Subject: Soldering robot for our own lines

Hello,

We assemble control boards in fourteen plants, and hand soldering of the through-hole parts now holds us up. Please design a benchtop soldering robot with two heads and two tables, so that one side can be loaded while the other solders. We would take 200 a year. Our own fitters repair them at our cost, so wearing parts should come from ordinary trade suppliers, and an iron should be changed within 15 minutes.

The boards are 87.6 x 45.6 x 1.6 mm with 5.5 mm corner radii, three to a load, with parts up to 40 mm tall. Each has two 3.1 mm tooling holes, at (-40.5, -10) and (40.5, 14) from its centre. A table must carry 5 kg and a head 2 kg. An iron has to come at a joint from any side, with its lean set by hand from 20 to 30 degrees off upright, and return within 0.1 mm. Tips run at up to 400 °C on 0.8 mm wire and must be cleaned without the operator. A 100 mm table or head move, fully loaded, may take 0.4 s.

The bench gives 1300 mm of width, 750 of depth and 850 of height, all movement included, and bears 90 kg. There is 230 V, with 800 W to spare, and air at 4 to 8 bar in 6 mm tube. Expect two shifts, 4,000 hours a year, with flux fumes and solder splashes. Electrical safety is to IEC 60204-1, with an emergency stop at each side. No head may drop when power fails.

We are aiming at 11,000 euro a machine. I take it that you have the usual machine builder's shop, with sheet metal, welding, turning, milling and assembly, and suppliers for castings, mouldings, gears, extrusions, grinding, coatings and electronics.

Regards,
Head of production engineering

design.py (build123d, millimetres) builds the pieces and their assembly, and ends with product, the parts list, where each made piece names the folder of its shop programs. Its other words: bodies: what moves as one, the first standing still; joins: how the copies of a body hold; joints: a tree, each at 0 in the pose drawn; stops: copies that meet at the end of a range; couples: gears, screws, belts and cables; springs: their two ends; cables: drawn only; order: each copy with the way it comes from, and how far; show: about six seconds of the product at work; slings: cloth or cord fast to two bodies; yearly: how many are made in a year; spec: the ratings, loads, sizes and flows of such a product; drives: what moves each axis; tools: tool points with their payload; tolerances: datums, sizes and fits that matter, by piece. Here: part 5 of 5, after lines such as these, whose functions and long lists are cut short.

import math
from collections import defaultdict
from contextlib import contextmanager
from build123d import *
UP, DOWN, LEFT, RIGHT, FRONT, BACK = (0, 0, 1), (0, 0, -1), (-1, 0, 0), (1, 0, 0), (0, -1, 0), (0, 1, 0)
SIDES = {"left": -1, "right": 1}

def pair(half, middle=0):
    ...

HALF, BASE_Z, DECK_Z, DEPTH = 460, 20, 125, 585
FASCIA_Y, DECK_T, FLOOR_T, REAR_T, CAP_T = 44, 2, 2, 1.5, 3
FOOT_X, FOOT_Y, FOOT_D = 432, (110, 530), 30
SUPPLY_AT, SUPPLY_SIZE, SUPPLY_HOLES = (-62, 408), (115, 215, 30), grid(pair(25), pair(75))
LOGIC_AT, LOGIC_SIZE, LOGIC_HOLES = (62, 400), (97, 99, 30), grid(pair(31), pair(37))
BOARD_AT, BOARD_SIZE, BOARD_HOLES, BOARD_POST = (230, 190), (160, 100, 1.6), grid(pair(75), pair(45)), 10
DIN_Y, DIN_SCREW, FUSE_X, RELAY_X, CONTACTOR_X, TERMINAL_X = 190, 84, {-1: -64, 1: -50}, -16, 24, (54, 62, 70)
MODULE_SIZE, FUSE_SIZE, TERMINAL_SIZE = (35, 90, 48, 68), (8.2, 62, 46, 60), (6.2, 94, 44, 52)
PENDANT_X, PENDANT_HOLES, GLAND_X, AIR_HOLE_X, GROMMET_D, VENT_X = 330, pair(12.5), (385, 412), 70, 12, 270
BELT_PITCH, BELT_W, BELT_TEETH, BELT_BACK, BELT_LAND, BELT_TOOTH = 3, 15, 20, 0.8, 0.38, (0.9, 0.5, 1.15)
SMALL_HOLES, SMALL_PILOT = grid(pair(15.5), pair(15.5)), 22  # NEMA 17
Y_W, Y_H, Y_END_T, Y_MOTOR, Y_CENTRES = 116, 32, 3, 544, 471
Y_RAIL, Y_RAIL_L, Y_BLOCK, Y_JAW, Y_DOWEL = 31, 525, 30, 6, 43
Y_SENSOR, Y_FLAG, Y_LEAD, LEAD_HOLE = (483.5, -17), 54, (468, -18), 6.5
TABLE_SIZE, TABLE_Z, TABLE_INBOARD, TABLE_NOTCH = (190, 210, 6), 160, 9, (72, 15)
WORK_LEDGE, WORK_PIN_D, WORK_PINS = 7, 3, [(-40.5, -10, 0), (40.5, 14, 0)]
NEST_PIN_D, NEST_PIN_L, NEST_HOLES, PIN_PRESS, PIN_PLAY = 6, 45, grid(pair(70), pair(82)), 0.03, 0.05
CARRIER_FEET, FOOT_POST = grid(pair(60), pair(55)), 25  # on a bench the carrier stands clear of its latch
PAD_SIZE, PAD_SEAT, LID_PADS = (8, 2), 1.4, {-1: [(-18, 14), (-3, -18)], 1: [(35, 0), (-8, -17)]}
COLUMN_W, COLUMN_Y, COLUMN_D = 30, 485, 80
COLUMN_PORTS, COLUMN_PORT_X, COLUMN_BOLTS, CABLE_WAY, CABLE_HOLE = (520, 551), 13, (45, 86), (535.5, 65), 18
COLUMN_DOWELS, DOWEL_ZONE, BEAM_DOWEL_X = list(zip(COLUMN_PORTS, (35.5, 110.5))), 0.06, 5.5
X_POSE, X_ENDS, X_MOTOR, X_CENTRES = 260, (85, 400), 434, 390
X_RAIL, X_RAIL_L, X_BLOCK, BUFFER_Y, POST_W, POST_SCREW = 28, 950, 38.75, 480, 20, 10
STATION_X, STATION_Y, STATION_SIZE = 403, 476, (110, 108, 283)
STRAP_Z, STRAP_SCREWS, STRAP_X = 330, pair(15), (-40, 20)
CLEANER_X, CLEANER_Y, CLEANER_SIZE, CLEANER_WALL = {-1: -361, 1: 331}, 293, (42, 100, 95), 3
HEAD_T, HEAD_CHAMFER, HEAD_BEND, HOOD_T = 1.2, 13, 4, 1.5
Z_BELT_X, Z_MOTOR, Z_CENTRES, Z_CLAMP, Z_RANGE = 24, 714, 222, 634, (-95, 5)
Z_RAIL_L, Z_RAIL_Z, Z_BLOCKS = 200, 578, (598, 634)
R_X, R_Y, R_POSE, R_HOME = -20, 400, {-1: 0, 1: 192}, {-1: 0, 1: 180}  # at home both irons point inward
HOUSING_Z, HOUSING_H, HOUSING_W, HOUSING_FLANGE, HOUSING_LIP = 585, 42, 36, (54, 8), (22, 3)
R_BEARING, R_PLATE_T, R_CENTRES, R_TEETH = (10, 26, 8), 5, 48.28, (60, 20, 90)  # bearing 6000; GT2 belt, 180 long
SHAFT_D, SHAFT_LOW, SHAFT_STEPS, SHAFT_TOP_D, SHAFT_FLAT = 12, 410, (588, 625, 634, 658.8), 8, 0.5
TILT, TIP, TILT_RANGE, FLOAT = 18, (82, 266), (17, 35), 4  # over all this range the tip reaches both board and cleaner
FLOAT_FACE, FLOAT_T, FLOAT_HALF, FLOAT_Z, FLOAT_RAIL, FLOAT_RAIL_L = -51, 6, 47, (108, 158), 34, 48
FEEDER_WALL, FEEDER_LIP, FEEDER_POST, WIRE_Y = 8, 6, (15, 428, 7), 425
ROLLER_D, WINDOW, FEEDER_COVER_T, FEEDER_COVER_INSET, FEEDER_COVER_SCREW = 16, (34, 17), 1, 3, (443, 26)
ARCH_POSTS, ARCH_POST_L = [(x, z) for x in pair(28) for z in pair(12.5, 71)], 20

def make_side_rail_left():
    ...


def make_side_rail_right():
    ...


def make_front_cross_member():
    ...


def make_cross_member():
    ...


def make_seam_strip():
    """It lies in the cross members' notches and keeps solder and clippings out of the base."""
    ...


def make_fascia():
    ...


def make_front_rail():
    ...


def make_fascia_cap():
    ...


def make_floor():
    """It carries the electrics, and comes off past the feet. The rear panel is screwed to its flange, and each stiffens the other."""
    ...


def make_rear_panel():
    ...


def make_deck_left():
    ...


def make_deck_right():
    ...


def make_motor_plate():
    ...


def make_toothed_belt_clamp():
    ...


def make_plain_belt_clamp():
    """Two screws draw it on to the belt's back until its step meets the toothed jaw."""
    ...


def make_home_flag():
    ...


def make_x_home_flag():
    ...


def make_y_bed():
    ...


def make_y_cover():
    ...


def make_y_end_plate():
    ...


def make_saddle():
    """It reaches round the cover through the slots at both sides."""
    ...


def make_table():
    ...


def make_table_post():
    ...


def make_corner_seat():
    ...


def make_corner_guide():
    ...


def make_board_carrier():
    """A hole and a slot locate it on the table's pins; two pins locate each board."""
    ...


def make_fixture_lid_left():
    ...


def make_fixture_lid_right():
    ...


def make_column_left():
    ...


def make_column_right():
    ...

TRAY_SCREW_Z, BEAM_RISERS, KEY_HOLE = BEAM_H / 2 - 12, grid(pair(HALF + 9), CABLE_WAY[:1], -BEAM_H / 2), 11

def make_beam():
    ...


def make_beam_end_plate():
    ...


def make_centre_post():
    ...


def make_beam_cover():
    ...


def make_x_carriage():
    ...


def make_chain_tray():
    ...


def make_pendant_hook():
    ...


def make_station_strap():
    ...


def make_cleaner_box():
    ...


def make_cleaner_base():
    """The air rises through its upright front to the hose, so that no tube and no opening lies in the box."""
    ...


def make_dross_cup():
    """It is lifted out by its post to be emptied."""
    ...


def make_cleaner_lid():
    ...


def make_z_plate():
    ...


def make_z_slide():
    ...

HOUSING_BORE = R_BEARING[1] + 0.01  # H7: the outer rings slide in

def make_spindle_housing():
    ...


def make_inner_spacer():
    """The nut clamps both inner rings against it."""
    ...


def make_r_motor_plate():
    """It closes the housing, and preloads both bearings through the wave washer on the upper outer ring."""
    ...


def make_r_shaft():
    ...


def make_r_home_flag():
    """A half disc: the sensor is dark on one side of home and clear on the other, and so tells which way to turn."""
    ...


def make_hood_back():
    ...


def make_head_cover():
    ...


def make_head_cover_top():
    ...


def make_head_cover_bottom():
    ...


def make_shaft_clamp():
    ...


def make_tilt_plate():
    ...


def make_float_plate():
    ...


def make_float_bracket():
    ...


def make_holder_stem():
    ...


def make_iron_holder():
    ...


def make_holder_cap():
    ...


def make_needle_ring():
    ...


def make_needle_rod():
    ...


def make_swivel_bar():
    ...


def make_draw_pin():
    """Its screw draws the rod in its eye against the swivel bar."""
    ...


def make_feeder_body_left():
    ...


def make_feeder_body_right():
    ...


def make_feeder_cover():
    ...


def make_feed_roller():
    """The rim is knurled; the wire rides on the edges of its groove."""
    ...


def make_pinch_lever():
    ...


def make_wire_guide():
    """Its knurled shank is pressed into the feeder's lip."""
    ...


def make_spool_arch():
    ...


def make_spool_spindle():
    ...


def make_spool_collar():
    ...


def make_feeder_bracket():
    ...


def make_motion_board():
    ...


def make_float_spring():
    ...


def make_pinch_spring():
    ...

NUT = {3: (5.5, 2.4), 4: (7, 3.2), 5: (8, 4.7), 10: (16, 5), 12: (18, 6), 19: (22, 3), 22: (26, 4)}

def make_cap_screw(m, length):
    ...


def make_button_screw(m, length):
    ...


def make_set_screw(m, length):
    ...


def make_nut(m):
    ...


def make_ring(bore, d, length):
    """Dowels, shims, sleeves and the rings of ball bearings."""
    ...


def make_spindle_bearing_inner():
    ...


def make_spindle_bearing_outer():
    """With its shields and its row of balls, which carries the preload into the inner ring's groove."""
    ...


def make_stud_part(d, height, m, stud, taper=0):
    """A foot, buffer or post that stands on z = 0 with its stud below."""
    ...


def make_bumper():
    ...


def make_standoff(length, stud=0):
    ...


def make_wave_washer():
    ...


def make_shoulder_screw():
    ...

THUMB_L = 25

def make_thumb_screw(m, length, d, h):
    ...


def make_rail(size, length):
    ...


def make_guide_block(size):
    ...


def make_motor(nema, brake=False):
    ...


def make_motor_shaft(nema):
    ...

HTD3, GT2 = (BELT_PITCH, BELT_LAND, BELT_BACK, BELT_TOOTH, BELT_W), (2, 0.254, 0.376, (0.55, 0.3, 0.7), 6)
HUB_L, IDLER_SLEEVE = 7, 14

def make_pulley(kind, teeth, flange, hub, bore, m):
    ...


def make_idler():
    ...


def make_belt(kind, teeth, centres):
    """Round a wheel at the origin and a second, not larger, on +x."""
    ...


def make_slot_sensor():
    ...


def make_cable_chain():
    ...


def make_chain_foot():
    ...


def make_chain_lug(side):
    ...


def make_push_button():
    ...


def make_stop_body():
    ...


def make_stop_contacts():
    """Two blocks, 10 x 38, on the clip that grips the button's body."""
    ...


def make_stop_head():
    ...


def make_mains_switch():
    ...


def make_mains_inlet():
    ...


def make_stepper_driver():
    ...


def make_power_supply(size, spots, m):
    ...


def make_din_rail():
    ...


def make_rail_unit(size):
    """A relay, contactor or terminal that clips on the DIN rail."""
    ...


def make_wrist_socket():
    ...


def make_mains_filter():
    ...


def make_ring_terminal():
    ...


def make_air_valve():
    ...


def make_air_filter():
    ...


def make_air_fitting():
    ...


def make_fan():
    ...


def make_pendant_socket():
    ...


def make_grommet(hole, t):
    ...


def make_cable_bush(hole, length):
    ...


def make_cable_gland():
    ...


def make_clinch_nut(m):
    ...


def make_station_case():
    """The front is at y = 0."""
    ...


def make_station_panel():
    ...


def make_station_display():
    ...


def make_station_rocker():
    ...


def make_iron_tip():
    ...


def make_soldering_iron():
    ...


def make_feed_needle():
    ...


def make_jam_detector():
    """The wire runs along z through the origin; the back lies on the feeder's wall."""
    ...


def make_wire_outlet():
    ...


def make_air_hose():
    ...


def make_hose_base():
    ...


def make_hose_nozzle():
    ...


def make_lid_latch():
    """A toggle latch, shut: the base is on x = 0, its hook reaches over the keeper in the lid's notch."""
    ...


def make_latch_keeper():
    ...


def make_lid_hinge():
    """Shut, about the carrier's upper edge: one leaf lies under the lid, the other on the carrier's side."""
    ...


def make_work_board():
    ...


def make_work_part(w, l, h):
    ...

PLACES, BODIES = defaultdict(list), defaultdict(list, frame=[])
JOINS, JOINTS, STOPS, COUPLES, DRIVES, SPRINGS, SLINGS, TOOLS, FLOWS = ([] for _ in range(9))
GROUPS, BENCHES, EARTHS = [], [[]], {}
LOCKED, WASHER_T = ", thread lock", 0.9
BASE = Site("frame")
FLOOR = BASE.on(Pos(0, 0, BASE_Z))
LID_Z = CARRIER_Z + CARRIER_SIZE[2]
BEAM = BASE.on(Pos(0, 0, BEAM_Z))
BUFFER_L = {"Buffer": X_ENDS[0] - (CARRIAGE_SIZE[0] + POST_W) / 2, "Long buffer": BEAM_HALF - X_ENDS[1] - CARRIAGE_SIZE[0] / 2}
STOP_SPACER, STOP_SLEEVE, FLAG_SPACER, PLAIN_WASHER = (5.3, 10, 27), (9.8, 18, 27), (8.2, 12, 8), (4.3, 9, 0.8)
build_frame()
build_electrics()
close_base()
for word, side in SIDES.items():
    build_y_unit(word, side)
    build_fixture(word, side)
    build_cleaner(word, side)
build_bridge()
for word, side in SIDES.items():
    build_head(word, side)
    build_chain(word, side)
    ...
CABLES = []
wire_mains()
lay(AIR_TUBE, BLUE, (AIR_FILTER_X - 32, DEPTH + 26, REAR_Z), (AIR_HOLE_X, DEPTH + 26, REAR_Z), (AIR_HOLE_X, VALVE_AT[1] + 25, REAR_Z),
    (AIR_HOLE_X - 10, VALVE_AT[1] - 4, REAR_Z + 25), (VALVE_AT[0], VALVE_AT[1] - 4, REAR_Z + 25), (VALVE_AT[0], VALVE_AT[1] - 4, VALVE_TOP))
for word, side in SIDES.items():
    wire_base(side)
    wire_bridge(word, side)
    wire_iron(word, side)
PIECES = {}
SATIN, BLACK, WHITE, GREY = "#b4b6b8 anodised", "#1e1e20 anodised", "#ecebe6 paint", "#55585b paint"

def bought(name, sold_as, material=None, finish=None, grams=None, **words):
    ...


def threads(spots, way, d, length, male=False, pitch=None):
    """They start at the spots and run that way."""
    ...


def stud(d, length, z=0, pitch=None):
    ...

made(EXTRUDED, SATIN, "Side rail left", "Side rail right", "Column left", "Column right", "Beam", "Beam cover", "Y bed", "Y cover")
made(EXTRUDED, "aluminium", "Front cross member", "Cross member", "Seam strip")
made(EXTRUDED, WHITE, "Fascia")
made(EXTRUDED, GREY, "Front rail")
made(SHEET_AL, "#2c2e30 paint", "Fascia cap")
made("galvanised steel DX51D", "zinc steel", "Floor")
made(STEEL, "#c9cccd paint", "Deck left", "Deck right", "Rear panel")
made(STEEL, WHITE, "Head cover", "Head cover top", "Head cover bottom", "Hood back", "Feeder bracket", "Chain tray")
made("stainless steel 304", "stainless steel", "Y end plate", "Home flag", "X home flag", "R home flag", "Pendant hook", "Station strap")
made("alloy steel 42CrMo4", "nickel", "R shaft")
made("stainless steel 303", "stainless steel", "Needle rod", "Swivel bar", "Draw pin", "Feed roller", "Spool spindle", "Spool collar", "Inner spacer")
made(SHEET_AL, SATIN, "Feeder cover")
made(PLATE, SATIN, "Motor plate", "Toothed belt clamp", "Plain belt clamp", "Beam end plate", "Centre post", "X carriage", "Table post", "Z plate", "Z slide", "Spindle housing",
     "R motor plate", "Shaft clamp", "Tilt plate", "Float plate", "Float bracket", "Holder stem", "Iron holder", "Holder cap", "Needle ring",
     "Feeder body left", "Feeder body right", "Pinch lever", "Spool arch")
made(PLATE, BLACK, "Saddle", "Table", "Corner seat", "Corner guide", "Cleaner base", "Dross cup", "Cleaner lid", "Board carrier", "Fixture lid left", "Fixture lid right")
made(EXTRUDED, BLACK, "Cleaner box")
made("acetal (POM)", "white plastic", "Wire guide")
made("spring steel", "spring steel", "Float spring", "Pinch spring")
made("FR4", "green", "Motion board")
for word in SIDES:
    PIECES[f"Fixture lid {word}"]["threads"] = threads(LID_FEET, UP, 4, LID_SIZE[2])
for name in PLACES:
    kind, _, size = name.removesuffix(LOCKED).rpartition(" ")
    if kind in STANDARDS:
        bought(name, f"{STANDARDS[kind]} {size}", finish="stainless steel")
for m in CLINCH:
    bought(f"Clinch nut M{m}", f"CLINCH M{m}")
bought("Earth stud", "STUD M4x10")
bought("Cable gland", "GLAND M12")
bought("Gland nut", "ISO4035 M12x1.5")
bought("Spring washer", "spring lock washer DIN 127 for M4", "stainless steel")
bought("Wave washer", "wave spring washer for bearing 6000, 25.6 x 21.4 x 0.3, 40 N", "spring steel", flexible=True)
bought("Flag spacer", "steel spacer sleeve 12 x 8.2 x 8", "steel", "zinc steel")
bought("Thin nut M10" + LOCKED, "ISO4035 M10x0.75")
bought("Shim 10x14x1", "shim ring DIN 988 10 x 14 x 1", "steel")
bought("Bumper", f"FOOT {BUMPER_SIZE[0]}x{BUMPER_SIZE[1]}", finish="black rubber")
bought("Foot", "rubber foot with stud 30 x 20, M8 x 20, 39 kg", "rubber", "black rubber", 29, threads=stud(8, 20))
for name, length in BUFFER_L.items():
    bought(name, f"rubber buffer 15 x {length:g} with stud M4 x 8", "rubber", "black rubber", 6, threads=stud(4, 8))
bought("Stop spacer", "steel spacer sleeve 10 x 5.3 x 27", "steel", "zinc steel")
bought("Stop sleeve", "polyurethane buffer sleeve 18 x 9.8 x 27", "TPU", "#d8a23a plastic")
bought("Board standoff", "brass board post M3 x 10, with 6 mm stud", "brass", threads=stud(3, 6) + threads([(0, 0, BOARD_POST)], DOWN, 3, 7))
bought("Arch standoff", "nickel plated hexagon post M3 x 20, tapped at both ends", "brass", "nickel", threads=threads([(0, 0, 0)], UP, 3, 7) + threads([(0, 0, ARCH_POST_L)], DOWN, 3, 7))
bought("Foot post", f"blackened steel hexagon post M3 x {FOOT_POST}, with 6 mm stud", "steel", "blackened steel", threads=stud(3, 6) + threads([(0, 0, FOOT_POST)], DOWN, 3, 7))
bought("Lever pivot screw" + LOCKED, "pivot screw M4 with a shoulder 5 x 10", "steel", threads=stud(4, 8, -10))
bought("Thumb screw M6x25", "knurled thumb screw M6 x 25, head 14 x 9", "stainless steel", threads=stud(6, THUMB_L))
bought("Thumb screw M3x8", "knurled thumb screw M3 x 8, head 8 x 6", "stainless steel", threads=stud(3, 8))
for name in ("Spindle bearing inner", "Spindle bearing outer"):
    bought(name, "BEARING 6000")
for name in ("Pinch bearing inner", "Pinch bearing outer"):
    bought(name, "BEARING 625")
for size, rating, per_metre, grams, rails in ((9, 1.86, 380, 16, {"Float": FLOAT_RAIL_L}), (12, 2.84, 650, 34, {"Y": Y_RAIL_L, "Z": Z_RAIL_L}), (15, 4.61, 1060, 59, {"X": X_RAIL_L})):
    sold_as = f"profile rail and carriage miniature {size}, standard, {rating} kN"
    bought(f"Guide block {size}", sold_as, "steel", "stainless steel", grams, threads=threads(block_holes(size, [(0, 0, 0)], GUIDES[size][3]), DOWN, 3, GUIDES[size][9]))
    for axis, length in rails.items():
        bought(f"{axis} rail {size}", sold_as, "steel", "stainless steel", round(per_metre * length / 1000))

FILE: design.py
for nema, sold_as, grams in ((23, "NEMA 23 stepper motor, 56 x 56, D shaft 8, 1.2 N m, 2.8 A", 690), (17, "NEMA 17 stepper motor, 42 x 40, D shaft 5, 0.42 N m, 1.5 A", 275)):
    bought(f"Motor {nema}", sold_as, "steel", "black paint", grams, **({"threads": threads(SMALL_HOLES, DOWN, 3, 4.5)} if nema == 17 else {}))
    bought(f"Motor shaft {nema}", sold_as, "steel", "steel")
BRAKE_SOLD = "NEMA 23 stepper motor with spring-applied brake, 56 x 85, D shaft 8, 1.2 N m, 2.8 A; brake 1 N m, 24 V 9 W"
bought("Brake motor 23", BRAKE_SOLD, "steel", "black paint", 1040)
bought("Brake motor shaft 23", BRAKE_SOLD, "steel", "steel")
PULLEYS = {"Pulley HTD 3M": (HTD3, BELT_TEETH, 23, 18, 8, 4), "Pulley GT2 60": (GT2, R_TEETH[0], 42, 20, 8, 4), "Pulley GT2 20": (GT2, R_TEETH[1], 16, 16, 5, 3)}
for name, (kind, teeth, _, hub, bore, m) in PULLEYS.items():
    bought(name, f"timing pulley {'GT2' if kind is GT2 else 'HTD 3M'}, {teeth} teeth, for {kind[4]} mm belt, bore {bore}", "aluminium", threads=threads([(hub / 2, 0, HUB_L / 2)], LEFT, m, (hub - bore) / 2))
for name in ("Idler HTD 3M", "Idler sleeve"):
    bought(name, "toothed idler pulley HTD 3M on ball bearings, 20 teeth, for 15 mm belt, bore 5", "aluminium")
for axis, centres in (("X", X_CENTRES), ("Y", Y_CENTRES), ("Z", Z_CENTRES)):
    bought(f"{axis} belt", f"timing belt HTD 3M, {2 * centres + BELT_TEETH * BELT_PITCH} long, 15 wide", "rubber", "black rubber", flexible=True)
bought("R belt", f"timing belt GT2, {2 * R_TEETH[2]} long, 6 wide", "rubber", "black rubber", flexible=True)
bought("Home sensor", "slotted optical home switch 24 V, 5 mm gap, with lead", "PC", "black plastic", 2)
bought("Cable chain", "cable chain 17 x 27 inside, R55, 25 links", "PA6", "black plastic", flexible=True)
bought("Chain foot", "end bracket for cable chain 17 x 27, floor mounted", "PA6", "black plastic")
for word in SIDES:
    bought(f"Chain lug {word}", f"end bracket for cable chain 17 x 27, side mounted, {word} hand", "PA6", "black plastic")

bought("Push button", "metal push button 19 mm, momentary, 2 NO, 24 V 2 A", "stainless steel", "stainless steel", 18, threads=stud(19, 13, pitch=1))
bought("Button nut", "panel nut M19 x 1", "brass", "nickel", threads=threads([(0, 0, 0)], UP, 19, NUT[19][1], pitch=1))
STOP_SOLD = "emergency stop button 22 mm, 40 mm head, twist release"
bought("Emergency stop", STOP_SOLD, "PA6", "#d9b51c plastic", 22, threads=stud(22, 13, pitch=1))
bought("Emergency stop head", STOP_SOLD, "PA6", "#d2323a plastic")
bought("Emergency stop cap", STOP_SOLD, "PA6", "#4a4c50 plastic")
bought("Stop contacts", "contact block for 22 mm emergency stop, 2 NC, 24 V 3 A, with clip", "PA6", "black plastic", 25)
bought("Stop nut", "panel nut M22 x 1", "PA6", "black plastic", threads=threads([(0, 0, 0)], UP, 22, NUT[22][1], pitch=1))
bought("Mains switch", "rocker switch 33 x 25, cut-out 30.2 x 22.2, 4 mm panel, 2-pole, 16 A, 230 V", "PA6", "black plastic")
bought("Mains inlet", "IEC appliance inlet C14, 230 V 10 A, with 5 A slow fuse, screwed", "PA6", "black plastic", 20)
bought("Mains filter", "mains filter 230 V 6 A", "steel", "zinc steel", 150)
bought("Earth terminal", "ring terminal M4, 1.5 mm2, protective earth", "copper", "tin")
bought("Motor supply", "enclosed power supply 230 V to 36 V 350 W, 9.7 A, 215 x 115 x 30", "aluminium", "aluminium", 760, threads=threads(SUPPLY_HOLES, UP, 4, 4))
bought("Logic supply", "enclosed power supply 230 V to 24 V 75 W, 3.2 A, 99 x 97 x 30", "aluminium", "aluminium", 250, threads=threads(LOGIC_HOLES, UP, 3, 2))
bought("Stepper driver", "stepper driver 20 to 50 V, 4.2 A peak, step and direction", "aluminium", "black paint", 230)
bought("DIN rail", f"DIN rail 35 x 7.5, {2 * DIN_SCREW + 16} long", "steel", "zinc steel")
bought("Safety relay", "safety relay 24 V, two channels, monitored reset, 3 NO contacts 6 A, modular housing 35 x 90 x 64, with DIN rail clip", "PA6", "#d9b51c plastic", 190)
bought("Contactor", "modular contactor 230 V 25 A, 3 NO and 1 NC mirror contact, coil 24 V 4 W, 35 x 90 x 64, with DIN rail clip", "PA6", "#c9cccd plastic", 240)
bought("Mains terminal", "three-level terminal block for live, neutral and protective earth, 2.5 mm2, bridged, with DIN rail clip", "PA6", "#8d9093 plastic", 20)
bought("Fuse terminal", "two-pole terminal block with 5 A slow fuse 5 x 20, for 36 V, with DIN rail clip", "PA6", "black plastic", 20)
bought("Wrist strap socket", "4 mm earth socket M6, for a wrist strap", "brass", "nickel", threads=stud(6, 12))
bought("Fan", "fan 60 x 25, 24 V 2 W", "PBT-GF30", "black plastic", 55)
bought("Pendant socket", "D-sub socket DE-9, panel mount", "steel", "zinc steel", 7)
for hole in (GROMMET_D, CABLE_HOLE):
    bought(f"Grommet {hole}", f"cable grommet, {hole - 4} mm bore, for a {hole} mm hole in 1.5 mm sheet", "rubber", "black rubber")
for hole in (LEAD_HOLE, KEY_HOLE, CABLE_HOLE):
    bought(f"Cable bush {hole}", f"push-in cable bush for a {hole} mm hole", "PA6", "black plastic")
bought("Long cable bush", f"push-in cable bush for a {CABLE_HOLE} mm hole, 8 long", "PA6", "black plastic")
bought("Air valve", "twin pneumatic solenoid valve 2 x 3/2, 24 V 3 W, with 6 mm push-in fittings", "aluminium", "aluminium", 170)
bought("Filter regulator", "compressed air filter regulator with gauge, on a bracket, 10 bar in, 0.5 to 3 bar out, with 6 mm push-in fittings", "aluminium", "aluminium", 210)
bought("Air fitting", "push-in pneumatic fitting M5, 6 mm tube, straight, 10 bar", "brass", "nickel", threads=stud(5, 4))

STATION_SOLD = "soldering station 230 V 150 W, 50 to 450 C, fused, earthed, with thermocouple control, ready contact and over-temperature cut-out"
bought("Soldering station", STATION_SOLD, "steel", WHITE, 3100,
       threads=threads([(x, STATION_SIZE[1], STRAP_Z - DECK_Z + z) for x in pair(HALF + STRAP_X[0] - STATION_X) for z in STRAP_SCREWS], FRONT, 4, 8))
for name, finish in (("Station panel", "#17191c plastic"), ("Station display", "#454c4c plastic"), ("Station key", "#cdb83c plastic"), ("Station rocker", "#b5303a plastic")):
    bought(name, STATION_SOLD, "PC", finish)
IRON_SOLD = "robot soldering iron 36 V 150 W with thermocouple and tip"
bought("Soldering iron", IRON_SOLD, "stainless steel", "stainless steel", 110)
bought("Iron tip", IRON_SOLD, "copper", "blackened steel")
bought("Feed needle", "solder feed needle for 0.8 mm wire, 5 mm shank", "stainless steel")
bought("Jam detector", "solder wire jam and run-out sensor 24 V", "ABS", "black plastic", 8)
bought("Wire outlet", "solder wire outlet fitting M6 for 4 mm tube", "PTFE", "white plastic", threads=stud(6, FEEDER_LIP))
HOSE_SOLD = "jointed air hose 1/4 inch, 0.3 MPa, 250 long, with M8 base and round nozzle"  # its thread is made tight with PTFE tape
bought("Air hose", HOSE_SOLD, "acetal (POM)", "#1d1fa8 plastic")
bought("Hose base", HOSE_SOLD, "acetal (POM)", "#f0653c plastic", threads=stud(8, 8))
bought("Hose nozzle", HOSE_SOLD, "acetal (POM)", "#f0653c plastic")
bought("Lid latch", "toggle latch 30 x 18 with hook", "stainless steel")
bought("Latch keeper", "keeper plate 38 x 9 for a toggle latch", "stainless steel")
bought("Lid hinge", "offset butt hinge 32 long, leaves 19 and 8", "stainless steel")
bought("Lid pad", "self-adhesive silicone foam pad 8 x 2", "foam", "#a8442e plastic")
bought("Work board", "customer's circuit board 88 x 46", "FR4", "#1f7a4d plastic", prop=True)
for name, finish in (("Film capacitor", "#2f8fd8"), ("Capacitor", "#1b1b1e"), ("Resistor", "#c9c4b4"), ("Relay", "#6e3024")):
    bought(name, f"{name.lower()} on the customer's board", "PP", f"{finish} plastic", prop=True)


Z_SOLDER, Z_CLEAR, Z_CLEAN, FEED_TURN = TABLE_Z + LID_Z + 0.2 - TIP[1], -40, -58, 60


def both(axis, value):
    return {f"{axis} {word}": value for word in SIDES}


def solder_joint(count):
    """Down to the pad, 8 mm of wire, and up again."""
    return [{"move": both("Z", Z_SOLDER), "seconds": 0.3}, {"move": {f"feed {word}": -side * count * FEED_TURN for word, side in SIDES.items()}, "seconds": 0.5}, {"move": both("Z", Z_CLEAR), "seconds": 0.3}]


def copies(name, piece):
    return [at * piece for at in PLACES[name]]


if __name__ == "__main__":
    assembly = Compound(children=[
        *copies("Floor", make_floor()),  # Floor
        *copies("Side rail left", make_side_rail_left()),  # Side rail left
        *copies("Side rail right", make_side_rail_right()),  # Side rail right
        *copies("Front rail", make_front_rail()),  # Front rail
        *copies("Column left", make_column_left()),  # Column left
        *copies("Pendant hook", make_pendant_hook()),  # Pendant hook
        *copies("Column right", make_column_right()),  # Column right
        *copies("Motion board", make_motion_board()),  # Motion board
        *copies("Front cross member", make_front_cross_member()),  # Front cross member
        *copies("Cross member", make_cross_member()),  # Cross member
        *copies("Fascia", make_fascia()),  # Fascia
        *copies("Fascia cap", make_fascia_cap()),  # Fascia cap
        *copies("Rear panel", make_rear_panel()),  # Rear panel
        *copies("Seam strip", make_seam_strip()),  # Seam strip
        *copies("Deck left", make_deck_left()),  # Deck left
        *copies("Deck right", make_deck_right()),  # Deck right
        *copies("Saddle", make_saddle()),  # Saddle
        *copies("Toothed belt clamp", make_toothed_belt_clamp()),  # Toothed belt clamp
        *copies("Plain belt clamp", make_plain_belt_clamp()),  # Plain belt clamp
        *copies("Home flag", make_home_flag()),  # Home flag
        *copies("Y bed", make_y_bed()),  # Y bed
        *copies("Motor plate", make_motor_plate()),  # Motor plate
        *copies("Y cover", make_y_cover()),  # Y cover
        *copies("Y end plate", make_y_end_plate()),  # Y end plate
        *copies("Table", make_table()),  # Table
        *copies("Table post", make_table_post()),  # Table post
        *copies("Corner seat", make_corner_seat()),  # Corner seat
        *copies("Corner guide", make_corner_guide()),  # Corner guide
        *copies("Fixture lid left", make_fixture_lid_left()),  # Fixture lid left
        *copies("Board carrier", make_board_carrier()),  # Board carrier
        *copies("Cleaner base", make_cleaner_base()),  # Cleaner base
        *copies("Cleaner box", make_cleaner_box()),  # Cleaner box
        *copies("Dross cup", make_dross_cup()),  # Dross cup
        *copies("Cleaner lid", make_cleaner_lid()),  # Cleaner lid
        *copies("Fixture lid right", make_fixture_lid_right()),  # Fixture lid right
        *copies("Beam", make_beam()),  # Beam
        *copies("Centre post", make_centre_post()),  # Centre post
        *copies("X carriage", make_x_carriage()),  # X carriage
        *copies("Beam end plate", make_beam_end_plate()),  # Beam end plate
        *copies("Beam cover", make_beam_cover()),  # Beam cover
        *copies("Chain tray", make_chain_tray()),  # Chain tray
        *copies("Z plate", make_z_plate()),  # Z plate
        *copies("Z slide", make_z_slide()),  # Z slide
        *copies("Spindle housing", make_spindle_housing()),  # Spindle housing
        *copies("R shaft", make_r_shaft()),  # R shaft
        *copies("R motor plate", make_r_motor_plate()),  # R motor plate
        *copies("R home flag", make_r_home_flag()),  # R home flag
        *copies("Inner spacer", make_inner_spacer()),  # Inner spacer
        *copies("Hood back", make_hood_back()),  # Hood back
        *copies("X home flag", make_x_home_flag()),  # X home flag
        *copies("Head cover", make_head_cover()),  # Head cover
        *copies("Head cover top", make_head_cover_top()),  # Head cover top
        *copies("Head cover bottom", make_head_cover_bottom()),  # Head cover bottom
        *copies("Feeder bracket", make_feeder_bracket()),  # Feeder bracket
        *copies("Feed roller", make_feed_roller()),  # Feed roller
        *copies("Pinch lever", make_pinch_lever()),  # Pinch lever
        *copies("Feeder body left", make_feeder_body_left()),  # Feeder body left
        *copies("Wire guide", make_wire_guide()),  # Wire guide
        *copies("Pinch spring", make_pinch_spring()),  # Pinch spring
        *copies("Feeder cover", make_feeder_cover()),  # Feeder cover
        *copies("Spool arch", make_spool_arch()),  # Spool arch
        *copies("Spool spindle", make_spool_spindle()),  # Spool spindle
        *copies("Spool collar", make_spool_collar()),  # Spool collar
        *copies("Swivel bar", make_swivel_bar()),  # Swivel bar
        *copies("Draw pin", make_draw_pin()),  # Draw pin
        *copies("Needle rod", make_needle_rod()),  # Needle rod
        *copies("Iron holder", make_iron_holder()),  # Iron holder
        *copies("Needle ring", make_needle_ring()),  # Needle ring
        *copies("Holder stem", make_holder_stem()),  # Holder stem
        *copies("Float bracket", make_float_bracket()),  # Float bracket
        *copies("Float plate", make_float_plate()),  # Float plate
        *copies("Float spring", make_float_spring()),  # Float spring
        *copies("Tilt plate", make_tilt_plate()),  # Tilt plate
        *copies("Holder cap", make_holder_cap()),  # Holder cap
        *copies("Shaft clamp", make_shaft_clamp()),  # Shaft clamp
        *copies("Station strap", make_station_strap()),  # Station strap
        *copies("Feeder body right", make_feeder_body_right()),  # Feeder body right
        *copies("Clinch nut M4", make_clinch_nut(4)),  # Clinch nut M4
        *copies("Clinch nut M3", make_clinch_nut(3)),  # Clinch nut M3
        *copies("Earth stud", make_ring(0, 4, 10)),  # Earth stud
        *copies("Earth terminal", make_ring_terminal()),  # Earth terminal
        *copies("Spring washer", make_ring(4.1, 7.6, WASHER_T)),  # Spring washer
        *copies("Foot", make_stud_part(FOOT_D, BASE_Z, 8, 20, 2.4)),  # Foot
        *copies("Long cable bush", make_cable_bush(CABLE_HOLE, 8)),  # Long cable bush
        *copies("Motor supply", make_power_supply(SUPPLY_SIZE, SUPPLY_HOLES, 4)),  # Motor supply
        *copies("Logic supply", make_power_supply(LOGIC_SIZE, LOGIC_HOLES, 3)),  # Logic supply
        *copies("Stepper driver", make_stepper_driver()),  # Stepper driver
        *copies("Mains filter", make_mains_filter()),  # Mains filter
        *copies("DIN rail", make_din_rail()),  # DIN rail
        *copies("Safety relay", make_rail_unit(MODULE_SIZE)),  # Safety relay
        *copies("Contactor", make_rail_unit(MODULE_SIZE)),  # Contactor
        *copies("Fuse terminal", make_rail_unit(FUSE_SIZE)),  # Fuse terminal
        *copies("Mains terminal", make_rail_unit(TERMINAL_SIZE)),  # Mains terminal
        *copies("Wrist strap socket", make_wrist_socket()),  # Wrist strap socket
        *copies("Board standoff", make_standoff(BOARD_POST, 6)),  # Board standoff
        *copies("Air valve", make_air_valve()),  # Air valve
        *copies("Mains switch", make_mains_switch()),  # Mains switch
        *copies("Mains inlet", make_mains_inlet()),  # Mains inlet
        *copies("Push button", make_push_button()),  # Push button
        *copies("Button nut", make_nut(19)),  # Button nut
        *copies("Emergency stop", make_stop_body()),  # Emergency stop
        *copies("Emergency stop head", make_stop_head()),  # Emergency stop head
        *copies("Emergency stop cap", make_ring(0, 24, 2.2)),  # Emergency stop cap
        *copies("Stop nut", make_nut(22)),  # Stop nut
        *copies("Stop contacts", make_stop_contacts()),  # Stop contacts
        *copies("Fan", make_fan()),  # Fan
        *copies("Pendant socket", make_pendant_socket()),  # Pendant socket
        *copies("Filter regulator", make_air_filter()),  # Filter regulator
        *copies("Grommet 12", make_grommet(GROMMET_D, REAR_T)),  # Grommet 12
        *copies("Cable gland", make_cable_gland()),  # Cable gland
        *copies("Gland nut", make_nut(12)),  # Gland nut
        *copies("Cable bush 11", make_cable_bush(KEY_HOLE, 4)),  # Cable bush 11
        *copies("Cable bush 6.5", make_cable_bush(LEAD_HOLE, 3)),  # Cable bush 6.5
        *copies("Guide block 12", make_guide_block(12)),  # Guide block 12
        *copies("Y rail 12", make_rail(12, Y_RAIL_L)),  # Y rail 12
        *copies("Home sensor", make_slot_sensor()),  # Home sensor
        *copies("Motor 23", make_motor(23)),  # Motor 23
        *copies("Motor shaft 23", make_motor_shaft(23)),  # Motor shaft 23
        *copies("Pulley HTD 3M", make_pulley(*PULLEYS["Pulley HTD 3M"])),  # Pulley HTD 3M
        *copies("Idler HTD 3M", make_idler()),  # Idler HTD 3M
        *copies("Idler sleeve", make_ring(5, 8.5, IDLER_SLEEVE)),  # Idler sleeve
        *copies("Y belt", make_belt(HTD3, (BELT_TEETH, BELT_TEETH), Y_CENTRES)),  # Y belt
        *copies("Bumper", make_bumper()),  # Bumper
        *copies("Work board", make_work_board()),  # Work board
        *copies("Film capacitor", make_work_part(6, 18, 17)),  # Film capacitor
        *copies("Capacitor", make_ring(0, 9, 15)),  # Capacitor
        *copies("Resistor", make_work_part(5, 15, 7)),  # Resistor
        *copies("Lid latch", make_lid_latch()),  # Lid latch
        *copies("Latch keeper", make_latch_keeper()),  # Latch keeper
        *copies("Lid hinge", make_lid_hinge()),  # Lid hinge
        *copies("Lid pad", make_ring(0, *PAD_SIZE)),  # Lid pad
        *copies("Foot post", make_standoff(FOOT_POST, 6)),  # Foot post
        *copies("Hose base", make_hose_base()),  # Hose base
        *copies("Air hose", make_air_hose()),  # Air hose
        *copies("Hose nozzle", make_hose_nozzle()),  # Hose nozzle
        *copies("Air fitting", make_air_fitting()),  # Air fitting
        *copies("Relay", make_work_part(14, 26, 3)),  # Relay
        *copies("Cable bush 18", make_cable_bush(CABLE_HOLE, 4)),  # Cable bush 18
        *copies("Guide block 15", make_guide_block(15)),  # Guide block 15
        *copies("X rail 15", make_rail(15, X_RAIL_L)),  # X rail 15
        *copies("Buffer", make_stud_part(15, BUFFER_L["Buffer"], 4, 8)),  # Buffer
        *copies("Long buffer", make_stud_part(15, BUFFER_L["Long buffer"], 4, 8)),  # Long buffer
        *copies("X belt", make_belt(HTD3, (BELT_TEETH, BELT_TEETH), X_CENTRES)),  # X belt
        *copies("Z rail 12", make_rail(12, Z_RAIL_L)),  # Z rail 12
        *copies("Z belt", make_belt(HTD3, (BELT_TEETH, BELT_TEETH), Z_CENTRES)),  # Z belt
        *copies("Stop spacer", make_ring(*STOP_SPACER)),  # Stop spacer
        *copies("Stop sleeve", make_ring(*STOP_SLEEVE)),  # Stop sleeve
        *copies("Brake motor 23", make_motor(23, brake=True)),  # Brake motor 23
        *copies("Brake motor shaft 23", make_motor_shaft(23)),  # Brake motor shaft 23
        *copies("Wave washer", make_wave_washer()),  # Wave washer
        *copies("Flag spacer", make_ring(*FLAG_SPACER)),  # Flag spacer
        *copies("Washer M4", make_ring(*PLAIN_WASHER)),  # Washer M4
        *copies("Motor 17", make_motor(17)),  # Motor 17
        *copies("Motor shaft 17", make_motor_shaft(17)),  # Motor shaft 17
        *copies("Pulley GT2 20", make_pulley(*PULLEYS["Pulley GT2 20"])),  # Pulley GT2 20
        *copies("Spindle bearing outer", make_spindle_bearing_outer()),  # Spindle bearing outer
        *copies("Spindle bearing inner", make_spindle_bearing_inner()),  # Spindle bearing inner
        *copies("Shim 10x14x1", make_ring(10.05, 14, 1)),  # Shim 10x14x1
        *copies("Thin nut M10, thread lock", make_nut(10)),  # Thin nut M10, thread lock
        *copies("Pulley GT2 60", make_pulley(*PULLEYS["Pulley GT2 60"])),  # Pulley GT2 60
        *copies("R belt", make_belt(GT2, R_TEETH[:2], R_CENTRES)),  # R belt
        *copies("Grommet 18", make_grommet(CABLE_HOLE, HOOD_T)),  # Grommet 18
        *copies("Chain foot", make_chain_foot()),  # Chain foot
        *copies("Chain lug left", make_chain_lug(-1)),  # Chain lug left
        *copies("Cable chain", make_cable_chain()),  # Cable chain
        *copies("Pinch bearing inner", make_ring(5, 8.5, 5)),  # Pinch bearing inner
        *copies("Pinch bearing outer", make_ring(8.6, ROLLER_D, 5)),  # Pinch bearing outer
        *copies("Wire outlet", make_wire_outlet()),  # Wire outlet
        *copies("Lever pivot screw, thread lock", make_shoulder_screw()),  # Lever pivot screw, thread lock
        *copies("Thumb screw M6x25", make_thumb_screw(6, THUMB_L, 14, 9)),  # Thumb screw M6x25
        *copies("Thumb screw M3x8", make_thumb_screw(3, 8, 8, 6)),  # Thumb screw M3x8
        *copies("Jam detector", make_jam_detector()),  # Jam detector
        *copies("Arch standoff", make_standoff(ARCH_POST_L)),  # Arch standoff
        *copies("Feed needle", make_feed_needle()),  # Feed needle
        *copies("Guide block 9", make_guide_block(9)),  # Guide block 9
        *copies("Float rail 9", make_rail(9, FLOAT_RAIL_L)),  # Float rail 9
        *copies("Soldering iron", make_soldering_iron()),  # Soldering iron
        *copies("Iron tip", make_iron_tip()),  # Iron tip
        *copies("Station key", make_ring(0, 11, 2.5)),  # Station key
        *copies("Station rocker", make_station_rocker()),  # Station rocker
        *copies("Soldering station", make_station_case()),  # Soldering station
        *copies("Station panel", make_station_panel()),  # Station panel
        *copies("Station display", make_station_display()),  # Station display
        *copies("Chain lug right", make_chain_lug(1)),  # Chain lug right
        *copies("Button screw M3x4", make_button_screw(3, 4)),  # Button screw M3x4
        *copies("Button screw M3x5", make_button_screw(3, 5)),  # Button screw M3x5
        *copies("Button screw M3x6", make_button_screw(3, 6)),  # Button screw M3x6
        *copies("Button screw M3x8", make_button_screw(3, 8)),  # Button screw M3x8
        *copies("Button screw M3x10", make_button_screw(3, 10)),  # Button screw M3x10
        *copies("Button screw M3x12, thread lock", make_button_screw(3, 12)),  # Button screw M3x12, thread lock
        *copies("Button screw M4x6", make_button_screw(4, 6)),  # Button screw M4x6
        *copies("Button screw M4x8", make_button_screw(4, 8)),  # Button screw M4x8
        *copies("Button screw M4x8, thread lock", make_button_screw(4, 8)),  # Button screw M4x8, thread lock
        *copies("Button screw M4x10", make_button_screw(4, 10)),  # Button screw M4x10
        *copies("Button screw M4x16", make_button_screw(4, 16)),  # Button screw M4x16
        *copies("Button screw M4x30", make_button_screw(4, 30)),  # Button screw M4x30
        *copies("Button screw M5x35, thread lock", make_button_screw(5, 35)),  # Button screw M5x35, thread lock
        *copies("Cap screw M3x6", make_cap_screw(3, 6)),  # Cap screw M3x6
        *copies("Cap screw M3x8", make_cap_screw(3, 8)),  # Cap screw M3x8
        *copies("Cap screw M3x10", make_cap_screw(3, 10)),  # Cap screw M3x10
        *copies("Cap screw M3x12", make_cap_screw(3, 12)),  # Cap screw M3x12
        *copies("Cap screw M3x25", make_cap_screw(3, 25)),  # Cap screw M3x25
        *copies("Cap screw M4x6", make_cap_screw(4, 6)),  # Cap screw M4x6
        *copies("Cap screw M4x8", make_cap_screw(4, 8)),  # Cap screw M4x8
        *copies("Cap screw M4x10", make_cap_screw(4, 10)),  # Cap screw M4x10
        *copies("Cap screw M4x12", make_cap_screw(4, 12)),  # Cap screw M4x12
        *copies("Cap screw M4x16", make_cap_screw(4, 16)),  # Cap screw M4x16
        *copies("Cap screw M4x25", make_cap_screw(4, 25)),  # Cap screw M4x25
        *copies("Cap screw M4x30", make_cap_screw(4, 30)),  # Cap screw M4x30
        *copies("Cap screw M4x40", make_cap_screw(4, 40)),  # Cap screw M4x40
        *copies("Cap screw M5x10", make_cap_screw(5, 10)),  # Cap screw M5x10
        *copies("Cap screw M5x10, thread lock", make_cap_screw(5, 10)),  # Cap screw M5x10, thread lock
        *copies("Cap screw M5x16", make_cap_screw(5, 16)),  # Cap screw M5x16
        *copies("Cap screw M5x16, thread lock", make_cap_screw(5, 16)),  # Cap screw M5x16, thread lock
        *copies("Cap screw M5x20", make_cap_screw(5, 20)),  # Cap screw M5x20
        *copies("Cap screw M5x20, thread lock", make_cap_screw(5, 20)),  # Cap screw M5x20, thread lock
        *copies("Cap screw M5x25", make_cap_screw(5, 25)),  # Cap screw M5x25
        *copies("Cap screw M5x25, thread lock", make_cap_screw(5, 25)),  # Cap screw M5x25, thread lock
        *copies("Cap screw M6x20", make_cap_screw(6, 20)),  # Cap screw M6x20
        *copies("Cap screw M8x20", make_cap_screw(8, 20)),  # Cap screw M8x20
        *copies("Dowel 3x8", make_ring(0, WORK_PIN_D, 8)),  # Dowel 3x8
        *copies("Dowel 4x12", make_ring(0, 4, 12)),  # Dowel 4x12
        *copies("Dowel 4x16", make_ring(0, 4, 16)),  # Dowel 4x16
        *copies("Dowel 4x20", make_ring(0, 4, 20)),  # Dowel 4x20
        *copies("Dowel 4x30", make_ring(0, 4, 30)),  # Dowel 4x30
        *copies("Dowel 6x45", make_ring(0, NEST_PIN_D, NEST_PIN_L)),  # Dowel 6x45
        *copies("Nut M3", make_nut(3)),  # Nut M3
        *copies("Nut M4", make_nut(4)),  # Nut M4
        *copies("Nut M5", make_nut(5)),  # Nut M5
        *copies("Set screw M3x4, thread lock", make_set_screw(3, 4)),  # Set screw M3x4, thread lock
        *copies("Set screw M3x5, thread lock", make_set_screw(3, 5)),  # Set screw M3x5, thread lock
        *copies("Set screw M4x5, thread lock", make_set_screw(4, 5)),  # Set screw M4x5, thread lock
        *copies("Set screw M4x6, thread lock", make_set_screw(4, 6)),  # Set screw M4x6, thread lock
    ])

product = {
    "name": "Benchtop soldering robot with two heads and two tables",
    "yearly": 200,
    "pieces": PIECES,
    "bodies": dict(BODIES),
    "joins": JOINS,
    "joints": JOINTS,
    "stops": STOPS,
    "couples": COUPLES,
    "springs": SPRINGS,
    "slings": SLINGS,
    "drives": DRIVES,
    "tools": TOOLS,
    "cables": CABLES,
    "order": GROUPS + BENCHES[0],
    "tolerances": {
        "R shaft": {"features": [{"at": [R_BEARING[0] / 2, 0, SHAFT_STEPS[0] - SHAFT_LOW + R_BEARING[2] / 2], "size": [0, 0.01]}]},  # a light press in the bearings
        "Spindle housing": {"features": [{"at": [HOUSING_BORE / 2, 0, HOUSING_H / 2], "size": [-0.01, 0.011]}]},  # 26 H7
        **{f"Side rail {word}": {"features": [{"at": [-side * 2, y - FASCIA_Y, z - BASE_Z], "position": DOWEL_ZONE} for y, z in COLUMN_DOWELS]} for word, side in SIDES.items()},
        **{f"Column {word}": {"features": [{"at": [side * 2, y - COLUMN_Y, z - BASE_Z], "position": DOWEL_ZONE} for y, z in COLUMN_DOWELS]} for word, side in SIDES.items()},
    },
    "show": [
        {"move": {"X left": -64, "Y left": 44, "X right": 45, "Y right": 2, **both("Z", Z_CLEAR)}, "seconds": 0.9},
        *solder_joint(1),
        {"move": {"Y left": 98, "Y right": 56}, "seconds": 0.4},
        *solder_joint(2),
        {"move": {"R left": -90, "R right": 270 - R_POSE[1], **{f"X {word}": CLEANER_X[side] - R_X - side * X_POSE for word, side in SIDES.items()}, "Y left": -170, "Y right": -190, **both("Z", -20)}, "seconds": 1.2},
        {"move": both("Z", Z_CLEAN), "seconds": 0.5},
        {"move": both("Z", 0), "seconds": 0.6},
        {"move": both("X", 0) | both("Y", 0) | both("R", 0), "seconds": 1},
    ],
    "spec": {"grams": 72000, "volts": 230, "watts": 800, "flows": FLOWS},
}
